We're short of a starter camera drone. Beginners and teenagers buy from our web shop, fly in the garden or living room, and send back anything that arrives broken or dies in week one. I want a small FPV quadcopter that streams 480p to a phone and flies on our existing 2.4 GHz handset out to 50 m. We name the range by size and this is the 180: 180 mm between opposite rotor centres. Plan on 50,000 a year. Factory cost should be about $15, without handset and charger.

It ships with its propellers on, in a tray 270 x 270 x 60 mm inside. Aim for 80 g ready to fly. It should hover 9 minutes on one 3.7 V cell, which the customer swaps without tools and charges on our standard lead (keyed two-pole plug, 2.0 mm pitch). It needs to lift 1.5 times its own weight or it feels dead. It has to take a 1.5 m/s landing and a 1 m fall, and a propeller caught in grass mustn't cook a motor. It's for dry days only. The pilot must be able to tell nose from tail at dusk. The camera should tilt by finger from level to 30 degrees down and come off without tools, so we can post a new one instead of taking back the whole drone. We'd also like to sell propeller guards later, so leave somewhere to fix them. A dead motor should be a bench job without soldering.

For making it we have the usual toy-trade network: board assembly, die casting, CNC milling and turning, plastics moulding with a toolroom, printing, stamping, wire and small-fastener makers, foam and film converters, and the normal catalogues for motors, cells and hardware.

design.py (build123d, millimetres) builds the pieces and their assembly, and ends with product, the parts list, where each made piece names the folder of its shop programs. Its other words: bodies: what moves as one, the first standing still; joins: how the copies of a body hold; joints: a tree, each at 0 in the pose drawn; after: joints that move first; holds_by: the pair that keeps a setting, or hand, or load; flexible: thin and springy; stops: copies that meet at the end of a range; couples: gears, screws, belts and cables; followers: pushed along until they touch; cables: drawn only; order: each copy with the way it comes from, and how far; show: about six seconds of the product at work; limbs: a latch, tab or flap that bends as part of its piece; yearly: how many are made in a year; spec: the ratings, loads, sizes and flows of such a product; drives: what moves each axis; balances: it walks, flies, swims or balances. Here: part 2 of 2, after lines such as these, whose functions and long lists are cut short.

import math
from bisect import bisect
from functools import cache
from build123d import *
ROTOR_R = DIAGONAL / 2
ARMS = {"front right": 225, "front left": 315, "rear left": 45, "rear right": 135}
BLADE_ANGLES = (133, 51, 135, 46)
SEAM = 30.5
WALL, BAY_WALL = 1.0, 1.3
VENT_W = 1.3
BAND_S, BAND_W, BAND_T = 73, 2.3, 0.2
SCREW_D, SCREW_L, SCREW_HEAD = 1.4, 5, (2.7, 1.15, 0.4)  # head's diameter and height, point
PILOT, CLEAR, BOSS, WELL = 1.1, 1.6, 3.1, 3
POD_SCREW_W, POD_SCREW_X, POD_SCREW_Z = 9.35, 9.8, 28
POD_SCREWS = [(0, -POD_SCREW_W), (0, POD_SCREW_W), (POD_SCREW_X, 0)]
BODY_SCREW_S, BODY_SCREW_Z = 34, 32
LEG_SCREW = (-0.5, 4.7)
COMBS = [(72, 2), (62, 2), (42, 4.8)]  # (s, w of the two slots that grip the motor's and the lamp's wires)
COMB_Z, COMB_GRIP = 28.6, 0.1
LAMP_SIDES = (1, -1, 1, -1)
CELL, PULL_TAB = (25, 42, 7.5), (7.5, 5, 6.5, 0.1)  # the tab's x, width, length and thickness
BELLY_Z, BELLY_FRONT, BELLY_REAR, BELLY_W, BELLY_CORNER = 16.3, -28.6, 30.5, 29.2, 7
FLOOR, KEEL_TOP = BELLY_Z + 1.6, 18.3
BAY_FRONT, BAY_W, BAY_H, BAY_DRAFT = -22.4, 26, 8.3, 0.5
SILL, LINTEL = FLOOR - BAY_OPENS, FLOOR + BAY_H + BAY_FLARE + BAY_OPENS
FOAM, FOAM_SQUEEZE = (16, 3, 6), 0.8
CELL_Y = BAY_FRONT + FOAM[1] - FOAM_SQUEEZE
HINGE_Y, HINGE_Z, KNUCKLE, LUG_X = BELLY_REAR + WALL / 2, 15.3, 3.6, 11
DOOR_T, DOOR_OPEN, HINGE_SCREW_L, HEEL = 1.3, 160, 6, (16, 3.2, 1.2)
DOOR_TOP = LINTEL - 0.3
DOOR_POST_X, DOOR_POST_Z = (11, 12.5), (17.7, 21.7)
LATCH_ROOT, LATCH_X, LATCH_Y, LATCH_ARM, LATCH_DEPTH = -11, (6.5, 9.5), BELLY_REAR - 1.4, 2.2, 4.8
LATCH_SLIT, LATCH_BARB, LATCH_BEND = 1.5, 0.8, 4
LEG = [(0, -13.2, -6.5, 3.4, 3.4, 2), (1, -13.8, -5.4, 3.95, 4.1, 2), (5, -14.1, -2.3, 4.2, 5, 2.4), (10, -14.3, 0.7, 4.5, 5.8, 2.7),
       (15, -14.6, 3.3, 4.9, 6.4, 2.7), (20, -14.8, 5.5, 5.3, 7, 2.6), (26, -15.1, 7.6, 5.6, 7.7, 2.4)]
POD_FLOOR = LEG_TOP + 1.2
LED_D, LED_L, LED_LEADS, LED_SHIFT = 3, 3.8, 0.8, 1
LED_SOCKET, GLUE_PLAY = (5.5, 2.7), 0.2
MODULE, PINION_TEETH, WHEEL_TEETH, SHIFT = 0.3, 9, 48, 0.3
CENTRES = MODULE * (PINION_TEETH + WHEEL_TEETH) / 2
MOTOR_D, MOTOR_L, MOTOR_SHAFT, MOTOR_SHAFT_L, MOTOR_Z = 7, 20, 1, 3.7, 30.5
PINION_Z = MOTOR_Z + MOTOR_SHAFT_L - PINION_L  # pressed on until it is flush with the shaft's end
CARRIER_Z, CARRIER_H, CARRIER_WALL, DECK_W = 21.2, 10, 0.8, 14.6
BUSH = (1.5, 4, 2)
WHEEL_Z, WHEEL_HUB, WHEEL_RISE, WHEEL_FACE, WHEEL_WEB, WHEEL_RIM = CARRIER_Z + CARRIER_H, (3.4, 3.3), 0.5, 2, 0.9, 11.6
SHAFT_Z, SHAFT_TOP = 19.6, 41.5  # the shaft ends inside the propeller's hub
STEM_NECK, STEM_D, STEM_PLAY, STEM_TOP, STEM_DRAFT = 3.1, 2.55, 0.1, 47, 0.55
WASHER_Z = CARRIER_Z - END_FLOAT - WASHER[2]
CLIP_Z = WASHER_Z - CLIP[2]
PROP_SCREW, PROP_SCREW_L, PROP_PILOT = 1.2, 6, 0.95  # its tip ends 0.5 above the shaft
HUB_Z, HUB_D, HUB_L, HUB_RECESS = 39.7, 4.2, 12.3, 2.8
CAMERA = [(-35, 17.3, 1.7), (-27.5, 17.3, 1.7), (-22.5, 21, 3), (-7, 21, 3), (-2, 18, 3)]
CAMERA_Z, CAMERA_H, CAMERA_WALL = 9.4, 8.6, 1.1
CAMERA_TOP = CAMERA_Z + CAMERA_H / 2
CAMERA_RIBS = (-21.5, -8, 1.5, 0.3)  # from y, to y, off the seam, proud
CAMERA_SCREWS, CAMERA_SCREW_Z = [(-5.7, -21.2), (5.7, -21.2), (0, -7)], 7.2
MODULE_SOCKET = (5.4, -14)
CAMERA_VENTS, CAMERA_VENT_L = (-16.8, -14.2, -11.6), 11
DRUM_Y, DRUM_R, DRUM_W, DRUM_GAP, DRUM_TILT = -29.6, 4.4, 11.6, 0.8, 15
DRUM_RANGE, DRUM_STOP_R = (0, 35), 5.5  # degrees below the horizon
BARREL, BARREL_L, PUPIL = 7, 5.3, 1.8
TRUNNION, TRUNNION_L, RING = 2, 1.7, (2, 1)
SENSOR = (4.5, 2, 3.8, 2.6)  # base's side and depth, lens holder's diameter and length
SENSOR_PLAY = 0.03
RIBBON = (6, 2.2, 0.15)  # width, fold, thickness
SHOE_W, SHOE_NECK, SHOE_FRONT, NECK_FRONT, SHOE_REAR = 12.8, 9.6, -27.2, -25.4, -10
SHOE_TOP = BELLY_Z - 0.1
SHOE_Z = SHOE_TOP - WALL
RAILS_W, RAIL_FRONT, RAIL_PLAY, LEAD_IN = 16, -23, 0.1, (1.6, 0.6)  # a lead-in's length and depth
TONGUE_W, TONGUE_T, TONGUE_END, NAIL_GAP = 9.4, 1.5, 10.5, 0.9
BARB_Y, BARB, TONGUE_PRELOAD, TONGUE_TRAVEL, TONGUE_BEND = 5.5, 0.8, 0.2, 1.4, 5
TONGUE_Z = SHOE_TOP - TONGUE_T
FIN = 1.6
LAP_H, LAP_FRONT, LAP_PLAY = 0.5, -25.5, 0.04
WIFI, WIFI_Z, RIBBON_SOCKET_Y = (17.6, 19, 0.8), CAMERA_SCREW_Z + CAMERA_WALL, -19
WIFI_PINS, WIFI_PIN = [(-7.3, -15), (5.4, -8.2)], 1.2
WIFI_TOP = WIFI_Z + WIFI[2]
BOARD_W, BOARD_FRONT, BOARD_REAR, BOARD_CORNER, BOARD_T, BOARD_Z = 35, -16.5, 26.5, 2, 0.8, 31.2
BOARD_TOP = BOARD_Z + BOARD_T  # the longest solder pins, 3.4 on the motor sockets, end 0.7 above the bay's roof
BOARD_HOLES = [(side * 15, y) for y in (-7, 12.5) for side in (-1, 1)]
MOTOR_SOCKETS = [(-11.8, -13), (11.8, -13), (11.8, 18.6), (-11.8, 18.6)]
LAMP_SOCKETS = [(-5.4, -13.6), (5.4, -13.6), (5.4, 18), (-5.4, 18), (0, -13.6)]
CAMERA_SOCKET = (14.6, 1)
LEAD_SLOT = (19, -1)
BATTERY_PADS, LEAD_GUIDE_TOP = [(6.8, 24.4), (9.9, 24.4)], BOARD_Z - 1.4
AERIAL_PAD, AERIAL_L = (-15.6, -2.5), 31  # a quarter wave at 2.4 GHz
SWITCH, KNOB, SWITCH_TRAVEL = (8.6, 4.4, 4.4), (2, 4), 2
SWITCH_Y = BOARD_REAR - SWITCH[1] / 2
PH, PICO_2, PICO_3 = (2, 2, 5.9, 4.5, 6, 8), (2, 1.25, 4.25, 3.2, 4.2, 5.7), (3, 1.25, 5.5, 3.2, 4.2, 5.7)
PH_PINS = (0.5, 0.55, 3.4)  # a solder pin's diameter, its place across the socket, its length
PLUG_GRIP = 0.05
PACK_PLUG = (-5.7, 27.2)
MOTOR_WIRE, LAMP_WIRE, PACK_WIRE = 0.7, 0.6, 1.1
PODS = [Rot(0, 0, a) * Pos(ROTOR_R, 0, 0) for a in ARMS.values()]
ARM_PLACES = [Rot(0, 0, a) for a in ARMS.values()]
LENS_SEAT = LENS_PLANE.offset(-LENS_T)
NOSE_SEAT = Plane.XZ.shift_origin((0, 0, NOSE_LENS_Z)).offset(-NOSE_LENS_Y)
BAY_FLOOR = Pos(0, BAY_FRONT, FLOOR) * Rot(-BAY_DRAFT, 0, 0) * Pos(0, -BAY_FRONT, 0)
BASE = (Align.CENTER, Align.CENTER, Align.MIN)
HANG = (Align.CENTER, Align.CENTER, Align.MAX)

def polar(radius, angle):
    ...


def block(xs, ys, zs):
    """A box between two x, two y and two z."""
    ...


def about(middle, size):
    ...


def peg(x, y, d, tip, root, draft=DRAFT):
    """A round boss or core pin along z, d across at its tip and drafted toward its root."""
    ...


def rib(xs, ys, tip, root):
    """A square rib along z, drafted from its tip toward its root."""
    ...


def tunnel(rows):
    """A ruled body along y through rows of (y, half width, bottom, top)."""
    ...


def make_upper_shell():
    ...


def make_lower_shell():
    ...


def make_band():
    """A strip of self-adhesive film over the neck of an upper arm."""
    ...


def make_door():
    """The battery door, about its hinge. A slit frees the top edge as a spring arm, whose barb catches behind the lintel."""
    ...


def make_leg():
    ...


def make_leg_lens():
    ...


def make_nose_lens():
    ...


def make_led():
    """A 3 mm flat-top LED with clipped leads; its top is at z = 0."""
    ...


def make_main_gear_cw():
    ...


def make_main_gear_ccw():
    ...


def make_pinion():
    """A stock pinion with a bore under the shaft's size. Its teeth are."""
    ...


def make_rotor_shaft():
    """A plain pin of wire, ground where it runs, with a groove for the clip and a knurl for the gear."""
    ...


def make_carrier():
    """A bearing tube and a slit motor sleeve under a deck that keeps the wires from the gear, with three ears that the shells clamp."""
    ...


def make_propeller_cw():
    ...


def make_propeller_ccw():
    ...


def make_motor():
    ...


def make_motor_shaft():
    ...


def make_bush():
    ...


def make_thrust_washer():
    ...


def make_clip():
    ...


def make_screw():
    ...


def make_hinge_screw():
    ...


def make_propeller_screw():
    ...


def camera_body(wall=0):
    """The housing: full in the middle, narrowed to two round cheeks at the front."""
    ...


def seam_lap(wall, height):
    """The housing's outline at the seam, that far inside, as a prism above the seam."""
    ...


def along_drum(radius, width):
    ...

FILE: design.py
def camera_room(side, wall):
    """The hollow of one half, and the gap between the cheeks in which the drum turns."""
    far, gap = CAMERA_Z + side * CAMERA_H, about(0, DRUM_W + 2 * DRUM_GAP - 0.2)
    hollow = camera_body(wall) & (rib((-15, 15), (DRUM_Y + DRUM_R - CAMERA_WALL + wall, 0), far, CAMERA_Z) + rib(gap, (DRUM_Y, 0), far, CAMERA_Z))
    return hollow + rib(gap, (DRUM_Y - 6, DRUM_Y + 3.2), far, CAMERA_Z)


def socket_window():
    """The opening in the left flank at which the lead plugs into the camera."""
    return block((7.5, 13), about(MODULE_SOCKET[1], PICO_3[2] + 0.5), about(WIFI_TOP + PICO_3[3] / 2, PICO_3[3] + 0.4))


def rings_way(side):
    half, along = DRUM_W / 2 + DRUM_GAP, about(DRUM_Y, RING[0] + 2 * RING[1] + 0.4)
    outline = [(x, along[0], CAMERA_Z + side * z) for x, z in ((-half - 0.3, 0), (half + 0.3, 0), (half - 0.3, 1.2), (0.3 - half, 1.2))]
    return Solid.extrude(Face(Wire.make_polygon(outline)), (0, along[1] - along[0], 0))


def camera_half(side):
    outside, room = camera_body(), camera_room(side, CAMERA_WALL)
    with BuildPart() as half:
        add(outside)
        add([block((way * (CAMERA[2][1] / 2 - 0.6), way * (CAMERA[2][1] / 2 + CAMERA_RIBS[3])), CAMERA_RIBS[:2], about(CAMERA_Z + side * CAMERA_RIBS[2], 1)) for way in (-1, 1)])
        split(bisect_by=Plane.XY.offset(CAMERA_Z), keep=Keep.TOP if side > 0 else Keep.BOTTOM)
        add(room, mode=Mode.SUBTRACT)
        # a lip on the lower half locates the upper one
        if side > 0:
            add(seam_lap(CAMERA_WALL / 2, LAP_H + LAP_PLAY), mode=Mode.SUBTRACT)
        else:
            add(seam_lap(CAMERA_WALL / 2 + LAP_PLAY, LAP_H) - seam_lap(CAMERA_WALL, LAP_H + 0.1))
        # the trunnions' eyes, a lead-in for the friction rings, and the socket's window
        add(rings_way(side), mode=Mode.SUBTRACT)
        add([along_drum(TRUNNION / 2 + 0.12, DRUM_W + 2 * TRUNNION_L + 0.3), socket_window()], mode=Mode.SUBTRACT)
    return half.part


def make_camera_top():
    half, (length, depth) = camera_half(1), LEAD_IN
    with BuildPart() as top:
        add(half)
        # the shoe, bevelled at the end that enters the rails; a lug under its other end keeps it from going in backward
        add(tunnel([(y, SHOE_W / 2 - less, SHOE_Z + less, SHOE_TOP) for y, less in ((SHOE_FRONT, 0), (SHOE_REAR - length, 0), (SHOE_REAR, depth))]))
        add([block(about(0, width), (NECK_FRONT, rear), (CAMERA_TOP - 0.5, SHOE_TOP)) for width, rear in ((SHOE_NECK, SHOE_REAR), (SHOE_W, RAIL_FRONT - 1))])
        add(block(about(0, SHOE_NECK - 2 * CAMERA_WALL), (NECK_FRONT + CAMERA_WALL, SHOE_REAR - CAMERA_WALL), (CAMERA_Z, SHOE_Z)), mode=Mode.SUBTRACT)
        # the catch, as moulded: a ridge presses on the belly and holds the shoe still, the barb clicks into the slot, and the end is cranked for a fingernail
        with BuildSketch(Plane.YZ):
            ridge, crank = BELLY_Z + TONGUE_PRELOAD, BARB_Y + 3.2
            Polygon((SHOE_REAR, TONGUE_Z), (BARB_Y + 1.2, TONGUE_Z), (crank, TONGUE_Z - NAIL_GAP), (TONGUE_END, TONGUE_Z - NAIL_GAP), (TONGUE_END, SHOE_TOP - NAIL_GAP),
                    (crank + 0.6, SHOE_TOP - NAIL_GAP), (BARB_Y + 0.5, ridge + BARB), (BARB_Y, ridge + BARB), (BARB_Y, ridge), (BARB_Y - 1, ridge), (BARB_Y - 2, SHOE_TOP),
                    (SHOE_REAR, SHOE_TOP), align=None)
        extrude(amount=TONGUE_W / 2, both=True)
        chamfer(top.edges().filter_by(Axis.Z).group_by(Axis.Y)[-1], 1)
        with BuildSketch(Plane.YZ):  # a fin stops the catch before it is overbent
            root, stop = CAMERA[-1][0] - 1.4, TONGUE_Z - TONGUE_TRAVEL
            Polygon((root, CAMERA_Z), (root + 2, CAMERA_Z), (BARB_Y + 0.5, stop - 1.6), (BARB_Y + 0.5, stop), (root - 2.6, stop), (root - 0.6, stop - 1.6), align=None)
        extrude(amount=FIN / 2, both=True)
        add([peg(*p, BOSS, WIFI_TOP, CAMERA_TOP - 0.7) for p in CAMERA_SCREWS])
        add([peg(*p, PILOT, CAMERA_SCREW_Z + SCREW_L + 0.5, WIFI_TOP, 0) for p in CAMERA_SCREWS], mode=Mode.SUBTRACT)
    return top.part


def make_camera_bottom():
    half, floor = camera_half(-1), CAMERA_Z - CAMERA_H / 2
    with BuildPart() as bottom:
        add(half)
        # screw wells, which carry the WiFi board, and two pins that locate it
        add([pin for p in WIFI_PINS for pin in (peg(*p, WIFI_PIN, WIFI_TOP, floor + 0.9), peg(*p, WIFI_PIN / 2, WIFI_TOP + 0.6, WIFI_TOP, 26))])
        add([peg(*p, WELL + 2 * WALL, WIFI_Z, floor + 1) for p in CAMERA_SCREWS])
        add([peg(*p, d, z, floor - 1, 0) for p in CAMERA_SCREWS for d, z in ((WELL, CAMERA_SCREW_Z), (CLEAR, CAMERA_Z))], mode=Mode.SUBTRACT)
        with BuildSketch(Plane.XY.offset(floor)):  # vents under the radio chip
            with Locations(*[(0, y) for y in CAMERA_VENTS]):
                SlotOverall(CAMERA_VENT_L, VENT_W)
        extrude(amount=CAMERA_WALL + 0.2, mode=Mode.SUBTRACT)
    return bottom.part


def drum_room(side, wall):
    inside = Solid.make_cylinder(DRUM_R - wall, DRUM_W, Plane.YZ.offset(-DRUM_W / 2))
    return inside & rib(about(0, DRUM_W - 2 * wall - 0.2), about(0, 3 * DRUM_R), side * DRUM_R, 0)


def drum_half(side):
    """Half of the drum that tilts the lens. Its z is the line of sight, its y points up."""
    with BuildPart() as half:
        Cylinder(DRUM_R, DRUM_W, rotation=(0, 90, 0))
        add(rib(about(0, DRUM_W - 0.2), about(0, 3 * DRUM_R), side * (DRUM_R + 1), 0), mode=Mode.INTERSECT)
        if side > 0:
            add(peg(0, 0, BARREL, BARREL_L, 2.2, 3))
            fillet(half.edges().group_by(Axis.Z)[-1], 0.5)
        add(drum_room(side, WALL), mode=Mode.SUBTRACT)
        add(block(about(0, RIBBON[0] + 0.3), (2, DRUM_R + 1), about(0, RIBBON[1] + 0.2)), mode=Mode.SUBTRACT)
    return half.part


def trunnions(more=0):
    return [Solid.make_cylinder(TRUNNION / 2 + more, TRUNNION_L + WALL + 0.1, Plane((way * (DRUM_W / 2 - WALL - 0.1), 0, 0), z_dir=(way, 0, 0))) for way in (-1, 1)]


def make_drum_front():
    half = drum_half(1)
    with BuildPart() as drum:
        add([half, *trunnions()])
        # two cheeks hold the sensor's square base level, and a cone leads its lens in
        for side in (-1, 1):
            with BuildSketch(Plane.XZ):
                near, far = side * (SENSOR[0] / 2 + SENSOR_PLAY), side * (SENSOR[0] / 2 + WALL + 0.3)
                Polygon(*[(near, 0.5), (near + side * 0.3, 0), (far, 0), (far, DRUM_R - WALL + 0.2), (near, DRUM_R - WALL + 0.2)][::side], align=None)
            extrude(amount=SENSOR[0] / 2 - 0.4, both=True)
        add([peg(0, 0, SENSOR[2] + GLUE_PLAY, BARREL_L - WALL, 0, 0), peg(0, 0, SENSOR[2], DRUM_R - WALL + 0.3, DRUM_R - 2 * WALL, 15)], mode=Mode.SUBTRACT)
        with Locations((0, 0, BARREL_L)):
            CounterSinkHole(PUPIL / 2, PUPIL / 2 + 0.4, WALL, 90)
    return drum.part


def make_drum_back():
    half = drum_half(-1)
    with BuildPart() as drum:
        add(half)
        with BuildSketch(Plane.YZ.offset(RIBBON[0] / 2 + 0.4)):  # a lug that meets the housing's floor and roof
            reach = math.degrees(math.asin((CAMERA_H / 2 - CAMERA_WALL) / DRUM_STOP_R))
            (z0, y0), (z1, y1) = polar(DRUM_STOP_R, 180 + reach + DRUM_RANGE[0]), polar(DRUM_STOP_R, 180 - reach + DRUM_RANGE[1])
            Polygon((y0, z0), (y1, z1), (y1, 0.4 - DRUM_R), (y0 / 2, 0.8 - DRUM_R), (y0, 2 - DRUM_R), align=None)
        extrude(amount=WALL, dir=(1, 0, 0))
        add(trunnions(0.03), mode=Mode.SUBTRACT)
        add(block(about(0, RIBBON[0] + 0.3), (-1, 1), (-DRUM_R - 1, -1)), mode=Mode.SUBTRACT)  # the ribbon's way out
    return drum.part


def make_sensor():
    side, depth, holder, length = SENSOR
    with BuildPart() as sensor:
        with Locations((0, 0, BARREL_L - WALL - length)):
            Box(side, side, depth, align=HANG)
            Cylinder(holder / 2, length, align=BASE)
    return sensor.part


def make_ribbon():
    """The first fold of the sensor's ribbon, which stands in the drum's window; the rest is among the cables"""
    width, fold, thick = RIBBON
    crest = DRUM_R + 0.5
    with BuildPart() as ribbon:
        with BuildSketch(Plane.YZ):
            for less, mode in ((0, Mode.ADD), (thick, Mode.SUBTRACT)):
                with Locations((crest - 2, 0)):
                    RectangleRounded(4 - 2 * less, fold - 2 * less, 0.7 - less, mode=mode)
            with Locations((SENSOR[0] / 2, 0)):
                Rectangle(3, 2 * fold, align=(Align.MAX, Align.CENTER), mode=Mode.SUBTRACT)
            with Locations((SENSOR[0] / 2, -fold / 2)):
                Rectangle(SENSOR[0] / 2, thick, align=(Align.MAX, Align.MIN))
        extrude(amount=width / 2, both=True)
    return ribbon.part


def make_friction_ring():
    with BuildPart() as o_ring:
        Torus((RING[0] + RING[1]) / 2, RING[1] / 2)
    return o_ring.part


def make_wifi_board():
    """The bought video transmitter: ribbon socket, radio chip, and a side-entry socket for its lead."""
    width, length, thick = WIFI
    lead_socket = Pos(0, 0, -WIFI_Z) * MODULE_PLUG * socket(*PICO_3)
    middle = CAMERA[-1][0] - 2.6 - length / 2
    with BuildPart() as board:
        with BuildSketch() as plan:
            with Locations((0, middle)):
                Rectangle(width, length)
            chamfer(plan.vertices(), 2)
            with Locations(*CAMERA_SCREWS):
                Circle(CLEAR / 2, mode=Mode.SUBTRACT)
            with Locations(*WIFI_PINS):
                Circle(WIFI_PIN / 2 + 0.05, mode=Mode.SUBTRACT)
        extrude(amount=thick)
        add([block(about(0, 7.6), (RIBBON_SOCKET_Y, RIBBON_SOCKET_Y + 3), (thick, thick + 1.2)), block(about(-1.5, 6), (-15, -9), (thick, thick + 0.9)), lead_socket])
    return board.part


# ======== Electrics

def make_flight_board():
    with BuildPart() as board:
        with BuildSketch():
            with Locations((0, (BOARD_FRONT + BOARD_REAR) / 2)):
                RectangleRounded(BOARD_W, BOARD_REAR - BOARD_FRONT, BOARD_CORNER)
            with Locations(*BOARD_HOLES):
                Circle(CLEAR / 2, mode=Mode.SUBTRACT)
            with Locations(*MOTOR_SOCKETS):
                with Locations((-PH[1] / 2, PH_PINS[1]), (PH[1] / 2, PH_PINS[1])):
                    Circle(PH_PINS[0] / 2 + 0.125, mode=Mode.SUBTRACT)
        extrude(amount=BOARD_T)
    return board.part


def socket(poles, pitch, length, width, height, top):
    """A shrouded header with a keyway in one wall; its contacts are left out"""
    with BuildPart() as header:
        Box(length, width, height, align=BASE)
        add([block(about(0, length - 1), about(0, width - 1), (1.2, height)), block(about(0, 0.9), (0, width), (2, height))], mode=Mode.SUBTRACT)
    return header.part


def plug(poles, pitch, length, width, height, top):
    with BuildPart() as housing:
        add([block(about(0, length - 1), about(0, width - 1 + PLUG_GRIP), (1.2, top)), block(about(0, 0.8), (0, width / 2), (2.1, top))])
        add(block(about(0, length), about(0, width - 1 + PLUG_GRIP), (top - 0.8, top)))
    return housing.part


def make_motor_socket():
    d, across, length = PH_PINS
    with BuildPart() as header:
        add(socket(*PH))
        with Locations((-PH[1] / 2, across), (PH[1] / 2, across)):
            Cylinder(d / 2, length, align=HANG)
    return header.part


def make_battery_socket():
    return socket(*PH)


def make_motor_plug():
    return plug(*PH)


def make_lamp_socket():
    return socket(*PICO_2)


def make_lamp_plug():
    return plug(*PICO_2)


def make_camera_socket():
    return socket(*PICO_3)


def make_camera_plug():
    return plug(*PICO_3)


def make_switch():
    with BuildPart() as body:
        Box(*SWITCH, align=BASE)
        add(block(about(0, KNOB[0] + SWITCH_TRAVEL), (-1, SWITCH[1]), about(SWITCH[2] / 2, KNOB[0] + 0.1)), mode=Mode.SUBTRACT)
    return body.part


def make_switch_knob():
    with BuildPart() as knob:
        add(block(about(0, KNOB[0]), (-0.95, SWITCH[1] / 2 + KNOB[1]), about(SWITCH[2] / 2, KNOB[0])))
    return knob.part


def make_battery():
    """A 752540 pouch cell with its protection strip and a tape to draw it out by."""
    x, width, length, thick = PULL_TAB
    with BuildPart() as cell:
        Box(*CELL, align=(Align.CENTER, Align.MIN, Align.MIN))
        fillet(cell.edges().filter_by(Axis.Y), 1.2)
        add(block(about(x, width), (CELL[1], CELL[1] + length), (0, thick)))
    return cell.part


def make_foam_pad():
    """It takes up the cell's play in length."""
    with BuildPart() as pad:
        Box(*FOAM, align=(Align.CENTER, Align.MIN, Align.CENTER))
    return pad.part


# ======== Where the copies stand

ROTORS = [Location((*polar(ROTOR_R, a), 0), turn) for a, turn in zip(ARMS.values(), BLADE_ANGLES)]
MOTORS = [pod * Pos(-CENTRES, 0, MOTOR_Z) for pod in PODS]
PINIONS = [pod * Location((-CENTRES, 0, PINION_Z), ((a - turn) * WHEEL_TEETH + 180) / PINION_TEETH) for pod, a, turn in zip(PODS, ARMS.values(), BLADE_ANGLES)]
LENSES = [pod * LENS_SEAT.location for pod in PODS]
LEDS = [lens * Pos(LED_SHIFT, 0, 0) for lens in LENSES] + [NOSE_SEAT.location * Rot(0, 0, 90)]
MOTOR_PLUGS = [Pos(*p, BOARD_TOP) for p in MOTOR_SOCKETS]
LAMP_PLUGS = [Pos(*p, BOARD_TOP) for p in LAMP_SOCKETS]
CAMERA_PLUG = Location((*CAMERA_SOCKET, BOARD_TOP), 90)
MODULE_PLUG = Plane((*MODULE_SOCKET, WIFI_TOP + PICO_3[3] / 2), x_dir=(0, 1, 0), z_dir=(1, 0, 0)).location
PACK = BAY_FLOOR * Plane((*PACK_PLUG, PH[3] / 2), x_dir=(0, 1, 0), z_dir=(1, 0, 0)).location
DRUM = Pos(0, DRUM_Y, CAMERA_Z) * Rot(90 + DRUM_TILT, 0, 0)
FROM_BELOW = Rot(180, 0, 0)

if __name__ == "__main__":
    leg, lens, led, band, carrier, bush = make_leg(), make_leg_lens(), make_led(), make_band(), make_carrier(), make_bush()
    motor, motor_shaft, pinion, shaft = make_motor(), make_motor_shaft(), make_pinion(), make_rotor_shaft()
    gear_cw, gear_ccw = make_main_gear_cw(), make_main_gear_ccw()
    washer, clip, cw, ccw, propeller_screw = make_thrust_washer(), make_clip(), make_propeller_cw(), make_propeller_ccw(), make_propeller_screw()
    motor_socket, motor_plug, lamp_socket_body, lamp_plug = make_motor_socket(), make_motor_plug(), make_lamp_socket(), make_lamp_plug()
    screw, hinge_screw, o_ring, camera_plug = make_screw(), make_hinge_screw(), make_friction_ring(), make_camera_plug()
    assembly = Compound(children=[
        Location() * make_lower_shell(),  # Lower shell-1
        Location() * make_upper_shell(),  # Upper shell-1
        *[arm * Pos(BAND_S, 0, SEAM) * band for arm in ARM_PLACES],  # Arm band
        *[pod * leg for pod in PODS],  # Leg
        *[place * lens for place in LENSES[:2]],  # Front lens
        *[place * lens for place in LENSES[2:]],  # Rear lens
        NOSE_SEAT.location * make_nose_lens(),  # Nose lens-1
        *[place * led for place in LEDS[:2]],  # Green LED
        *[place * led for place in LEDS[2:4]],  # Red LED
        LEDS[4] * led,  # White LED-1
        *[pod * Pos(0, 0, CARRIER_Z) * carrier for pod in PODS],  # Carrier
        *[pod * Pos(0, 0, z) * bush for z in (CARRIER_Z, WHEEL_Z - BUSH[2]) for pod in PODS],  # Bush
        *[place * motor for place in MOTORS[0::2]],  # Motor CCW
        *[place * motor for place in MOTORS[1::2]],  # Motor CW
        *[place * motor_shaft for place in MOTORS[0::2]],  # Motor shaft CCW
        *[place * motor_shaft for place in MOTORS[1::2]],  # Motor shaft CW
        *[place * pinion for place in PINIONS],  # Pinion
        *[rotor * Pos(0, 0, WHEEL_Z) * gear_cw for rotor in ROTORS[0::2]],  # Main gear CW
        *[rotor * Pos(0, 0, WHEEL_Z) * gear_ccw for rotor in ROTORS[1::2]],  # Main gear CCW
        *[rotor * Pos(0, 0, SHAFT_Z) * shaft for rotor in ROTORS],  # Rotor shaft
        *[pod * Pos(0, 0, WASHER_Z) * washer for pod in PODS],  # Thrust washer
        *[pod * Location((0, 0, CLIP_Z), 180) * clip for pod in PODS],  # Shaft clip
        ROTORS[0] * Pos(0, 0, HUB_Z) * cw,  # Black propeller CW-1
        ROTORS[1] * Pos(0, 0, HUB_Z) * ccw,  # Black propeller CCW-1
        ROTORS[2] * Pos(0, 0, HUB_Z) * cw,  # Red propeller CW-1
        ROTORS[3] * Pos(0, 0, HUB_Z) * ccw,  # Red propeller CCW-1
        *[rotor * Pos(0, 0, STEM_TOP + WALL) * propeller_screw for rotor in ROTORS],  # Propeller screw
        *[pod * Pos(LEG_SCREW[0], side * LEG_SCREW[1], POD_FLOOR) * screw for pod in PODS for side in (-1, 1)],  # Leg screw
        *[pod * Pos(*p, POD_SCREW_Z) * FROM_BELOW * screw for pod in PODS for p in POD_SCREWS],  # Shell screw
        *[arm * Pos(BODY_SCREW_S, 0, BODY_SCREW_Z) * FROM_BELOW * screw for arm in ARM_PLACES],  # Shell screw
        Pos(0, 0, BOARD_Z) * make_flight_board(),  # Flight board-1
        *[Pos(*p, BOARD_TOP) * screw for p in BOARD_HOLES],  # Board screw
        *[place * motor_socket for place in MOTOR_PLUGS],  # Motor socket
        *[place * motor_plug for place in MOTOR_PLUGS],  # Motor plug
        *[place * lamp_socket_body for place in LAMP_PLUGS],  # Lamp socket
        *[place * lamp_plug for place in LAMP_PLUGS],  # Lamp plug
        CAMERA_PLUG * make_camera_socket(),  # Camera socket-1
        *[place * camera_plug for place in (CAMERA_PLUG, MODULE_PLUG)],  # Camera plug
        Pos(0, SWITCH_Y, BOARD_TOP) * make_switch(),  # Power switch-1
        Pos(-SWITCH_TRAVEL / 2, SWITCH_Y, BOARD_TOP) * make_switch_knob(),  # Switch knob-1
        Pos(0, BAY_FRONT, FLOOR + BAY_H / 2) * make_foam_pad(),  # Foam pad-1
        BAY_FLOOR * Pos(0, CELL_Y, 0) * make_battery(),  # Battery-1
        PACK * make_battery_socket(),  # Battery socket-1
        PACK * motor_plug,  # Battery plug-1
        Pos(0, HINGE_Y, HINGE_Z) * make_door(),  # Battery door-1
        *[Pos(side * BELLY_W / 2, HINGE_Y, HINGE_Z) * Rot(0, 90 * side, 0) * hinge_screw for side in (-1, 1)],  # Hinge screw
        Location() * make_camera_top(),  # Camera top-1
        Location() * make_camera_bottom(),  # Camera bottom-1
        *[Pos(*p, CAMERA_SCREW_Z) * FROM_BELOW * screw for p in CAMERA_SCREWS],  # Camera screw
        Pos(0, 0, WIFI_Z) * make_wifi_board(),  # WiFi board-1
        DRUM * make_drum_front(),  # Drum front-1
        DRUM * make_drum_back(),  # Drum back-1
        DRUM * make_sensor(),  # Image sensor-1
        DRUM * make_ribbon(),  # Sensor ribbon-1
        *[DRUM * Pos(side * (DRUM_W / 2 + DRUM_GAP / 2), 0, 0) * Rot(0, 90, 0) * o_ring for side in (-1, 1)],  # Friction ring
    ])



def spot(place, *point):
    return (place * Pos(*point)).position


def wire(d, colour, corners):
    """A wire on the frame along straight runs, bent to more than three diameters at each corner."""
    corners = [Vector(c) for c in corners]
    ways = [(b - a).normalized() for a, b in zip(corners, corners[1:])]
    points = [(corners[0], ways[0])]
    for corner, came, goes in zip(corners[1:], ways, ways[1:]):
        turn = math.radians(came.get_angle(goes))
        run = max(3.2 * d * math.tan(turn / 2), 0.8)
        middle = (corner + (goes - came).normalized() * run * math.tan(turn / 4), (came + goes).normalized())
        points += [(corner - came * run, came), *[middle] * (turn > 1), (corner + goes * run, goes)]
    points.append((corners[-1], ways[-1]))
    return {"d": d, "finish": f"{colour} plastic", "through": [["frame", [round(v, 3) for v in p], [round(v, 3) for v in way]] for p, way in points]}


def into_plug(place, kind, pole, toward):
    """The last three corners of a wire: an arch that comes from the side named and drops into its pole."""
    end = spot(place, pole * kind[1] * (kind[0] - 1) / 2, 0, kind[5])
    over = end + Vector(0, 0, 2.4)
    return [over + Vector(toward).normalized() * 4.4, over, end]


def along_arm(k, side, lay):
    """The corners of a wire that lies in the combs on that side of an arm, and then rises beside the screw well."""
    (outer, w), (middle, _), (inner, wide) = COMBS
    rows = [(outer + 1.4, w, COMB_Z), (middle - 2, w, COMB_Z), (inner + 2, wide, COMB_Z), (inner - 2, wide, COMB_Z), (BODY_SCREW_S - 1, wide + 0.6, BOARD_TOP + 2.6)]
    return [spot(ARM_PLACES[k], s, side * (w + lay), z) for s, w, z in rows]


def motor_wire(k, pole, colour):
    side, (x, y) = -LAMP_SIDES[k], MOTOR_SOCKETS[k]
    lay, foot, up = pole * math.copysign(MOTOR_WIRE / 2, x), MOTOR_Z - MOTOR_L, -CENTRES - MOTOR_D / 2 - 0.5
    in_leg = [spot(PODS[k], along, side * lay, z) for along, z in ((1.5 - CENTRES, foot), (1.5 - CENTRES, foot - 2.8), (up, foot - 2.8), (up, COMB_Z))]
    return wire(MOTOR_WIRE, colour, in_leg + along_arm(k, side, lay) + into_plug(MOTOR_PLUGS[k], PH, pole, (x, -8)))


def lamp_wire(k, pole, colour):
    """Both of a lamp's wires rise on one side of the carrier's web and pass the motor under its deck."""
    side, (x, y) = LAMP_SIDES[k], LAMP_SOCKETS[k]
    lay = pole * side * LAMP_WIRE / 2
    lead = [spot(LEDS[k], 0, pole * 1.27, -LED_L - LED_LEADS - more) for more in (0, 1.7)]
    rows = [(-3.6 + lay, 2.4, 21), (-3.6 + lay, 2.4, COMB_Z - 0.1), (-6.6 + lay / 2, 5.2 + lay, COMB_Z - 0.1), (-10.6 - lay / 2, 5.2 + lay, COMB_Z - 0.1)]
    in_pod = [spot(PODS[k], along, side * w, z) for along, w, z in rows]
    past = Vector(x * 1.9, y + math.copysign(5 + lay, y), BOARD_TOP + 5.6)
    return wire(LAMP_WIRE, colour, lead + in_pod + along_arm(k, side, lay) + [past] + into_plug(LAMP_PLUGS[k], PICO_2, pole, (0.8 * x, y / 2)))


def nose_wire(pole, colour):
    start = spot(LEDS[4], 0, -pole * 1.27, -LED_L - LED_LEADS / 2)
    return wire(LAMP_WIRE, colour, [start, Vector(start.X, start.Y, BOARD_TOP + 1), *into_plug(LAMP_PLUGS[4], PICO_2, pole, (0, -1))])


def camera_wire(pole, colour):
    lay, start = 0.7 * pole, spot(MODULE_PLUG, pole * PICO_3[1], 0, PICO_3[5])
    loop = [start, (14.4 + lay, start.Y, start.Z), (12.3, -23, 14.2 - lay), (12.2, -30.4, 12 - lay),
            (16.6, -28.4, 10.6 - lay), (15.6, -20, 13.6 - lay), (LEAD_SLOT[0], LEAD_SLOT[1] + lay, 13 - lay), (LEAD_SLOT[0], LEAD_SLOT[1] + lay, 32)]
    return wire(LAMP_WIRE, colour, loop + into_plug(CAMERA_PLUG, PICO_3, pole, (1, -0.2)))


def battery_wires(pole, colour):
    """The cell's own lead and the board's lie folded in the pocket behind the cell; each reaches 15 mm out of the door."""
    plug_end, socket_end, pad = spot(PACK, pole, 0, PH[5]), spot(PACK, pole, 0, 0), BATTERY_PADS[pole > 0]
    bend, lay, high = 3.3 * PACK_WIRE, 0.6 * pole, plug_end.Z + 3.9
    exit_x, fold, right, left = -6.8 - lay, 26.2 + lay, plug_end.X + bend, socket_end.X - bend
    own = [(exit_x, CELL_Y + CELL[1], high), (exit_x, fold, high), (right, fold, plug_end.Z + 8.7), (right, plug_end.Y, plug_end.Z), plug_end]
    board = [(*pad, BOARD_Z), (*pad, 22.8 - 1.5 * lay), (left, 23.1 + lay, plug_end.Z + 7.1), (left, socket_end.Y, socket_end.Z), socket_end]
    return [wire(PACK_WIRE, colour, own), wire(PACK_WIRE, colour, board)]


def aerial():
    """The receiver's wire aerial stands up from its pad and lies back under the canopy."""
    foot, rise = Vector(*AERIAL_PAD, BOARD_TOP), 7
    knee = foot + Vector(0, 0, rise)
    return wire(LAMP_WIRE, "white", [foot, knee, knee + Vector(*polar(AERIAL_L - rise, 25))])


def point(place, *at):
    return [round(v, 3) for v in spot(place, *at)]


def way(place, *along):
    return [round(v, 4) for v in spot(place, *along) - place.position]


PROPELLERS = ["Black propeller CW-1", "Black propeller CCW-1", "Red propeller CW-1", "Red propeller CCW-1"]
GEARS = ["Main gear CW-1", "Main gear CCW-1", "Main gear CW-2", "Main gear CCW-2"]
LENS_NAMES = ["Front lens-1", "Front lens-2", "Rear lens-1", "Rear lens-2", "Nose lens-1"]
LED_NAMES = ["Green LED-1", "Green LED-2", "Red LED-1", "Red LED-2", "White LED-1"]
# The rotors' turn, seen from above: 1 is anticlockwise. The mesh reverses it, so a CW propeller has a CCW motor.
SPINS = (-1, 1, -1, 1)
MOTOR_HANDS = ["CW" if spin > 0 else "CCW" for spin in SPINS]
MOTOR_LEADS = {"CW": ("red", "blue"), "CCW": ("white", "black")}  # plus, minus
MOTOR_COPIES = [[f"{piece} {hand}-{k // 2 + 1}" for piece in ("Motor", "Motor shaft")] for k, hand in enumerate(MOTOR_HANDS)]
EACH = list(enumerate(ARMS, 1))
UP, DOWN = [0, 0, 1], [0, 0, -1]
BLACK, GREY = "#38383b plastic", "#3d414b plastic"
MOTOR_NAMES = {hand: f"coreless brushed motor 7 x 20, {hand} seen from the shaft ({plus} lead plus, {minus} minus), 3.7 V, 55000 rpm, 1.6 A running, 0.7 ohm, 1 mm shaft"
               for hand, (plus, minus) in MOTOR_LEADS.items()}
SENSOR_NAME = "camera module 640 x 480 with lens and ribbon"
SWITCH_NAME = "slide switch OS102011MA1Q, right-angle, with detent"


def named(piece, numbers):
    return [f"{piece}-{k}" for k in numbers]


def drive_steps(k):
    return [
        {"group": f"rotor {k}", "steps": [{"put": [GEARS[k - 1]]}, {"put": [f"Rotor shaft-{k}"], "from": DOWN, "travel": 13}]},
        {"group": f"motor {k}", "steps": [{"put": MOTOR_COPIES[k - 1]}, {"put": [f"Pinion-{k}"], "from": UP, "travel": 6}]},
        {"group": f"drive {k}", "steps": [
            {"put": [f"Carrier-{k}"]},
            {"put": [f"Bush-{k}"], "from": DOWN, "travel": 5},
            {"put": [f"Bush-{k + 4}"], "from": UP, "travel": 5},
            {"put": [f"@rotor {k}"], "from": UP, "travel": 15},
            {"put": [f"Thrust washer-{k}"], "from": DOWN, "travel": 4},
            {"put": [f"Shaft clip-{k}"], "from": way(PODS[k - 1], 1, 0, 0), "travel": 6},
            {"put": [f"@motor {k}"], "from": DOWN, "travel": 16}]}]


def lamp_steps(k):
    return {"group": f"lamp {k}", "steps": [{"put": [LENS_NAMES[k - 1]]}, {"put": [LED_NAMES[k - 1]], "from": way(LEDS[k - 1], 0, 0, -1), "travel": 6}]}


product = {
    "name": "WiFi FPV quadcopter",
    "yearly": 50000,
    "pieces": {
        "Lower shell": {"folder": "lower_shell", "material": "ABS", "finish": BLACK},
        "Upper shell": {"folder": "upper_shell", "material": "ABS", "finish": BLACK},
        "Arm band": {"folder": "arm_band", "material": "PVC", "finish": "#e0383c plastic", "flexible": True},
        "Leg": {"folder": "leg", "material": "ABS", "finish": BLACK},
        "Front lens": {"folder": "leg_lens", "material": "PC", "finish": "#6fd6b4 plastic"},
        "Rear lens": {"folder": "leg_lens", "material": "PC", "finish": "#c8322e plastic"},
        "Nose lens": {"folder": "nose_lens", "material": "PC", "finish": "#e4e9f7 plastic"},
        "Carrier": {"folder": "carrier", "material": "PBT-GF30", "finish": "black plastic"},
        "Main gear CW": {"folder": "main_gear_cw", "material": "acetal (POM)", "finish": "white plastic"},
        "Main gear CCW": {"folder": "main_gear_ccw", "material": "acetal (POM)", "finish": "black plastic"},
        "Rotor shaft": {"folder": "rotor_shaft", "material": "stainless steel 304", "finish": "stainless steel"},
        "Black propeller CW": {"folder": "propeller_cw", "material": "PP", "finish": "#54555c plastic"},
        "Black propeller CCW": {"folder": "propeller_ccw", "material": "PP", "finish": "#54555c plastic"},
        "Red propeller CW": {"folder": "propeller_cw", "material": "PP", "finish": "#ff5540 plastic"},
        "Red propeller CCW": {"folder": "propeller_ccw", "material": "PP", "finish": "#ff5540 plastic"},
        "Battery door": {"folder": "battery_door", "material": "ABS", "finish": BLACK},
        "Camera top": {"folder": "camera_top", "material": "ABS", "finish": GREY},
        "Camera bottom": {"folder": "camera_bottom", "material": "ABS", "finish": GREY},
        "Drum front": {"folder": "drum_front", "material": "ABS", "finish": GREY},
        "Drum back": {"folder": "drum_back", "material": "ABS", "finish": GREY},
        "Flight board": {"folder": "flight_board", "material": "FR4", "finish": "green"},
        **{f"Motor {hand}": {"bought": name, "material": "steel", "finish": "nickel", "grams": 2.9} for hand, name in MOTOR_NAMES.items()},
        **{f"Motor shaft {hand}": {"bought": name, "material": "steel", "finish": "steel", "grams": 0.14} for hand, name in MOTOR_NAMES.items()},
        "Pinion": {"bought": "push-on motor pinion, brass, 9 teeth, module 0.3, bore 0.98 for a 1 mm shaft", "material": "brass", "finish": "brass", "grams": 0.13},
        "Bush": {"bought": "sintered bronze plain bearing 1.5 x 4 x 2, oiled", "material": "sintered bronze", "finish": "bronze", "grams": 0.14},
        "Thrust washer": {"bought": "shim washer 1.6 x 3.4 x 0.3, hardened", "material": "steel", "finish": "steel", "grams": 0.016},
        "Shaft clip": {"bought": "E-clip DIN 6799 size 1.2", "material": "spring steel", "finish": "blackened steel", "grams": 0.013, "flexible": True},
        "Propeller screw": {"bought": f"TAPPING {PROP_SCREW}x{PROP_SCREW_L}"},
        **{name: {"bought": f"TAPPING {SCREW_D}x{SCREW_L}"} for name in ("Leg screw", "Shell screw", "Board screw", "Camera screw")},
        "Hinge screw": {"bought": f"TAPPING {SCREW_D}x{HINGE_SCREW_L}"},
        **{f"{colour} LED": {"bought": f"LED 3 mm flat top, {colour.lower()}, 20 mA, with leads", "material": "epoxy", "finish": "clear", "grams": 0.1} for colour in ("Green", "Red", "White")},

        "Motor socket": {"bought": "JST PH 2.0 header B2B-PH-K, 2 poles, 2 A", "material": "PA6", "finish": "white plastic", "grams": 0.12},
        "Motor plug": {"bought": "JST PH 2.0 plug PHR-2, 2 poles, 2 A", "material": "PA6", "finish": "white plastic", "grams": 0.1},
        "Lamp socket": {"bought": "Molex PicoBlade 1.25 header, 2 poles, 1 A", "material": "PA6", "finish": "ivory plastic", "grams": 0.05},
        "Lamp plug": {"bought": "Molex PicoBlade 1.25 plug, 2 poles, 1 A", "material": "PA6", "finish": "ivory plastic", "grams": 0.04},
        "Camera socket": {"bought": "Molex PicoBlade 1.25 header, 3 poles, 1 A", "material": "PA6", "finish": "ivory plastic", "grams": 0.07},
        "Camera plug": {"bought": "Molex PicoBlade 1.25 plug, 3 poles, 1 A", "material": "PA6", "finish": "ivory plastic", "grams": 0.05},
        "Battery socket": {"bought": "keyed battery socket on a lead, 2.0 mm pitch, solid pins, 7 A", "material": "PA6", "finish": "white plastic", "grams": 0.2},
        "Battery plug": {"bought": "keyed battery plug, 2.0 mm pitch, 7 A", "material": "PA6", "finish": "white plastic", "grams": 0.15},
        "Battery": {"bought": "lithium-polymer cell 752540, 3.7 V 500 mAh 25C, with protection circuit and thermistor", "material": "aluminium", "finish": "aluminium", "grams": 13},
        "Foam pad": {"bought": "self-adhesive foam pad 16 x 6 x 3", "material": "foam", "finish": "black rubber", "grams": 0.02},
        "Power switch": {"bought": SWITCH_NAME, "material": "steel", "finish": "nickel", "grams": 0.35},
        "Switch knob": {"bought": SWITCH_NAME, "material": "acetal (POM)", "finish": "black plastic", "grams": 0.05},
        "WiFi board": {"bought": "WiFi video transmitter module 2.4 GHz, 480p, 3.7 V 0.8 W, with aerial and 1.25 mm socket", "material": "FR4", "finish": "#14202a plastic", "grams": 1.6},
        "Image sensor": {"bought": SENSOR_NAME, "material": "PC", "finish": "black plastic", "grams": 0.2},
        "Sensor ribbon": {"bought": SENSOR_NAME, "material": "polyimide", "finish": "#e08a1e plastic", "grams": 0.03},
        "Friction ring": {"bought": f"ORING {RING[0]}x{RING[1]}"},
    },
    "bodies": {
        "frame": ["Lower shell-1"],
        **{f"{arm} rotor": [f"Rotor shaft-{k}", GEARS[k - 1], f"Shaft clip-{k}", f"Thrust washer-{k}", PROPELLERS[k - 1], f"Propeller screw-{k}"] for k, arm in EACH},
        **{f"{arm} armature": [MOTOR_COPIES[k - 1][1], f"Pinion-{k}"] for k, arm in EACH},
        "door": ["Battery door-1"],
        "drum": ["Drum front-1", "Drum back-1", "Image sensor-1", "Sensor ribbon-1", "Friction ring-1", "Friction ring-2"],
        "knob": ["Switch knob-1"],
    },
    "joins": [
        *[join for k, _ in EACH for join in (
            [f"Bush-{k}", f"Carrier-{k}", "press"], [f"Bush-{k + 4}", f"Carrier-{k}", "press"], [MOTOR_COPIES[k - 1][0], f"Carrier-{k}", "press"],
            [f"Pinion-{k}", MOTOR_COPIES[k - 1][1], "press"], [GEARS[k - 1], f"Rotor shaft-{k}", "press"], [f"Shaft clip-{k}", f"Rotor shaft-{k}", "clamp"],
            [LENS_NAMES[k - 1], f"Leg-{k}", "glue"], [f"Arm band-{k}", "Upper shell-1", "glue"],
            [f"Motor socket-{k}", "Flight board-1", "solder"], [f"Motor plug-{k}", f"Motor socket-{k}", "press"])],
        *[join for k in range(1, 6) for join in (
            [LED_NAMES[k - 1], LENS_NAMES[k - 1], "glue"], [f"Lamp socket-{k}", "Flight board-1", "solder"], [f"Lamp plug-{k}", f"Lamp socket-{k}", "press"])],
        ["Nose lens-1", "Lower shell-1", "glue"], ["Foam pad-1", "Lower shell-1", "glue"],
        ["Camera socket-1", "Flight board-1", "solder"], ["Camera plug-1", "Camera socket-1", "press"], ["Camera plug-2", "WiFi board-1", "press"],
        ["Power switch-1", "Flight board-1", "solder"],
        ["Battery plug-1", "Battery socket-1", "press"], ["Battery socket-1", "Lower shell-1", "rests"],
        ["Camera top-1", "Lower shell-1", "snap"], ["Drum back-1", "Drum front-1", "glue"], ["Image sensor-1", "Drum front-1", "glue"],
    ],
    "joints": [
        *[{"name": arm, "type": "hinge", "on": "frame", "moves": f"{arm} rotor", "at": point(PODS[k - 1], 0, 0, WHEEL_Z), "axis": [0, 0, SPINS[k - 1]]} for k, arm in EACH],
        *[{"name": f"{arm} motor", "type": "hinge", "on": "frame", "moves": f"{arm} armature", "at": point(MOTORS[k - 1], 0, 0, 0), "axis": [0, 0, SPINS[k - 1]]} for k, arm in EACH],
        {"name": "door", "type": "hinge", "on": "frame", "moves": "door", "at": [0, HINGE_Y, HINGE_Z], "axis": [-1, 0, 0], "range": [0, DOOR_OPEN],
         "after": {"latch": LATCH_BEND}, "holds_by": ["Battery door-1", "Lower shell-1"]},
        {"name": "camera tilt", "type": "hinge", "on": "frame", "moves": "drum", "at": [0, DRUM_Y, CAMERA_Z], "axis": [1, 0, 0],
         "range": [a - DRUM_TILT for a in DRUM_RANGE], "holds_by": ["Friction ring-1", "Camera bottom-1"]},
        {"name": "switch", "type": "slide", "on": "frame", "moves": "knob", "at": [0, SWITCH_Y, BOARD_TOP + SWITCH[2] / 2], "axis": [1, 0, 0], "range": [0, SWITCH_TRAVEL],
         "holds_by": ["Switch knob-1", "Power switch-1"]},
    ],
    "limbs": [
        {"name": "latch", "of": "Battery door-1", "box": [[LATCH_ROOT, -5, DOOR_TOP - HINGE_Z - LATCH_ARM - 0.3], [LATCH_X[1] + 0.3, 4, LINTEL - HINGE_Z + 1]],
         "at": [LATCH_ROOT, HINGE_Y, DOOR_TOP - LATCH_ARM / 2], "axis": [0, 1, 0], "range": [0, LATCH_BEND]},
        {"name": "catch", "of": "Camera top-1", "box": [[-TONGUE_W / 2 - 0.3, SHOE_REAR + 0.1, TONGUE_Z - NAIL_GAP - 0.05], [TONGUE_W / 2 + 0.3, TONGUE_END + 0.3, BELLY_Z + 2]],
         "at": [0, SHOE_REAR, TONGUE_Z + TONGUE_T / 2], "axis": [-1, 0, 0], "range": [0, TONGUE_BEND]},
    ],
    "followers": [{"joint": "catch", "between": ["catch", "Lower shell-1"], "toward": -1}],
    "stops": [
        {"joint": "door", "at": 0, "between": ["Battery door-1", "Lower shell-1"]},
        {"joint": "door", "at": DOOR_OPEN, "between": ["Battery door-1", "Lower shell-1"]},
        {"joint": "camera tilt", "at": DRUM_RANGE[0] - DRUM_TILT, "between": ["Drum back-1", "Camera bottom-1"]},
        {"joint": "camera tilt", "at": DRUM_RANGE[1] - DRUM_TILT, "between": ["Drum back-1", "Camera top-1"]},
        *[{"joint": "switch", "at": end, "between": ["Switch knob-1", "Power switch-1"]} for end in (0, SWITCH_TRAVEL)],
    ],
    "couples": [{"follows": f"{arm} motor", "drive": arm, "ratio": -WHEEL_TEETH / PINION_TEETH, "between": [f"Pinion-{k}", GEARS[k - 1]]} for k, arm in EACH],
    # The motor gives 0.63 mN m an ampere: through 5.33 to 1 at 90 %, 3 mN m at 1.05 A and 4.5 at the controller's limit of 1.6 A.
    # A propeller asks 2.6 mN m in hover (5400 rpm) and 4.4 at full throttle (7000 rpm), where the four lift 1.7 times the weight.
    "drives": [{"joint": arm, "by": MOTOR_COPIES[k - 1], "rated": 0.003, "peak": 0.0045, "speed": 7000 * 6, "brake": False} for k, arm in EACH],
    "balances": True,
    # Rails: VBAT, 3.7 V from the cell through the battery plug and leads of AWG 24 in FEP, 3 A in hover and 6.5 A at full throttle, to the four motors;
    #   VSW, 3.7 V from VBAT through Q6, which the power switch turns on, 0.35 A, to lamps, camera and regulator; +3V0 from the MCP1700, 40 mA, to controller, gyro and radio.
    # Motors: low-side MOSFETs Q1 to Q4 with flyback diodes and shunts, sockets J2 to J5, two wires through each arm and down its leg. Plus is on pin 1 of all four:
    #   the two hands of motor give the two turns. With its wires, switch and shunt a motor has 0.8 ohm, so a blocked one would draw 4.6 A at full duty.
    #   The controller starts them at a duty of 0.3 (1.4 A), reads the shunts, and cuts all four within 20 ms when the current is more than the throttle accounts for.
    # Lamps: Q5 and a resistor each, sockets J6 to J10, two wires each. The controller reads VBAT through a divider and flashes them for landing. Camera: supply, ground and a two-way serial line from J11; its sensor hangs on the ribbon.
    # The gyro and the radio are on the board; the aerial's far end is free. With the switch off the gates are pulled low and the motors stop; there are no brakes or encoders.
    "cables": [
        *[motor_wire(k, pole, colour) for k, hand in enumerate(MOTOR_HANDS) for pole, colour in zip((-1, 1), MOTOR_LEADS[hand])],
        *[lamp_wire(k, pole, colour) for k in range(4) for pole, colour in ((-1, "red"), (1, "black"))],
        nose_wire(-1, "red"), nose_wire(1, "black"),
        *[camera_wire(pole, "black") for pole in (-1, 0, 1)],
        *battery_wires(-1, "red"), *battery_wires(1, "black"), aerial(),
        {"d": RIBBON[2], "finish": "#e08a1e plastic", "through": [
            *[["drum", point(DRUM, 0, -0.1, z), way(DRUM, 0, 0, -1)] for z in (BARREL_L - WALL - SENSOR[3] - SENSOR[1], -DRUM_R)],
            ["frame", [0, RIBBON_SOCKET_Y - 3.4, CAMERA_TOP - 1.6], [0, 1, 0]], ["frame", [0, RIBBON_SOCKET_Y, WIFI_TOP + 0.6], [0, 1, 0]]]},
    ],
    "order": [
        {"put": ["Lower shell-1"]},
        {"put": ["Foam pad-1"], "from": [0, 1, 0], "travel": 58},
        *[lamp_steps(k) for k in range(1, 6)],
        {"put": ["@lamp 5"], "from": [0, -1, 0], "travel": 10},
        *[{"group": f"leg {k}", "steps": [{"put": [f"Leg-{k}"]}, {"put": [f"@lamp {k}"], "from": way(LENSES[k - 1], 0, 0, 1), "travel": 10}]} for k, _ in EACH],
        *[{"put": [f"@leg {k}"], "from": DOWN, "travel": 15} for k, _ in EACH],
        {"put": named("Leg screw", range(1, 9)), "from": UP, "travel": 12},
        *[step for k, _ in EACH for step in (*drive_steps(k), {"put": [f"@drive {k}"], "from": UP, "travel": 25})],
        {"group": "board", "steps": [
            {"put": ["Flight board-1"]},
            {"put": [*named("Motor socket", range(1, 5)), *named("Lamp socket", range(1, 6)), "Camera socket-1"], "from": UP, "travel": 8},
            {"put": ["Power switch-1", "Switch knob-1"], "from": UP, "travel": 8}]},
        {"put": ["@board"], "from": UP, "travel": 15},
        {"put": named("Board screw", range(1, 5)), "from": UP, "travel": 15},
        {"group": "drum", "steps": [
            {"put": ["Drum front-1"]},
            {"put": ["Image sensor-1", "Sensor ribbon-1"], "from": way(DRUM, 0, 0, -1), "travel": 8},
            {"put": ["Drum back-1"], "from": way(DRUM, 0, 0, -1), "travel": 8},
            {"put": ["Friction ring-1"], "from": [-1, 0, 0], "travel": 4},
            {"put": ["Friction ring-2"], "from": [1, 0, 0], "travel": 4}]},
        {"group": "camera", "steps": [
            {"put": ["Camera bottom-1"]},
            {"put": ["WiFi board-1"], "from": UP, "travel": 8},
            {"put": ["@drum"], "from": UP, "travel": 12},
            {"put": ["Camera top-1"], "from": UP, "travel": 12},
            {"put": named("Camera screw", range(1, 4)), "from": DOWN, "travel": 10}]},
        {"put": ["@camera"], "from": [0, -1, 0], "travel": 40},
        {"put": ["Camera plug-2"], "from": [1, 0, 0], "travel": 8},
        {"put": [*named("Motor plug", range(1, 5)), *named("Lamp plug", range(1, 6)), "Camera plug-1"], "from": UP, "travel": 10},
        {"put": ["Upper shell-1"], "from": UP, "travel": 22},
        {"put": named("Shell screw", range(1, 17)), "from": DOWN, "travel": 30},
        {"put": named("Arm band", range(1, 5)), "from": UP, "travel": 10},
        {"put": PROPELLERS, "from": UP, "travel": 12},
        {"put": named("Propeller screw", range(1, 5)), "from": UP, "travel": 12},
        {"put": ["Battery-1"], "from": way(BAY_FLOOR, 0, 1, 0), "travel": 55},
        {"group": "battery lead", "steps": [{"put": ["Battery socket-1"]}, {"put": ["Battery plug-1"], "from": [1, 0, 0], "travel": 8}]},
        {"put": ["@battery lead"], "from": [0, 1, 0], "travel": 14},
        {"put": ["Battery door-1"], "from": [0, 1, 0], "travel": 14},
        {"put": ["Hinge screw-1"], "from": [-1, 0, 0], "travel": 8},
        {"put": ["Hinge screw-2"], "from": [1, 0, 0], "travel": 8},
    ],
    "show": [
        {"move": {"switch": SWITCH_TRAVEL}, "seconds": 0.3},
        {"light": True, "seconds": 0.3},
        {"move": {"camera tilt": DRUM_RANGE[1] - DRUM_TILT}, "seconds": 0.6},
        {"move": {"camera tilt": DRUM_RANGE[0] - DRUM_TILT, **{arm: 360 for arm in ARMS}}, "seconds": 1.4, "steady": True},
        {"move": {"camera tilt": 0, **{arm: 2520 for arm in ARMS}}, "seconds": 3.4, "steady": True},
    ],
    "spec": {"grams": 80, "volts": 3.7, "watts": 10, "run_hours": 0.15,
             # one leg's share of a landing at 1.5 m/s, the cell against the door in a fall from 1 m, and the most that seats a lamp's plug
             "loads": [{"on": "Leg-1", "newtons": 16, "way": UP, "at": point(PODS[0], sum(LEG[0][1:3]) / 2, 0, 0)},
                       {"on": "Battery door-1", "newtons": 25, "way": [0, 1, 0], "at": [0, BELLY_REAR, sum(DOOR_POST_Z) / 2]},
                       *[{"on": name, "newtons": 20, "way": DOWN} for name in named("Lamp socket", range(1, 6))]]},
}
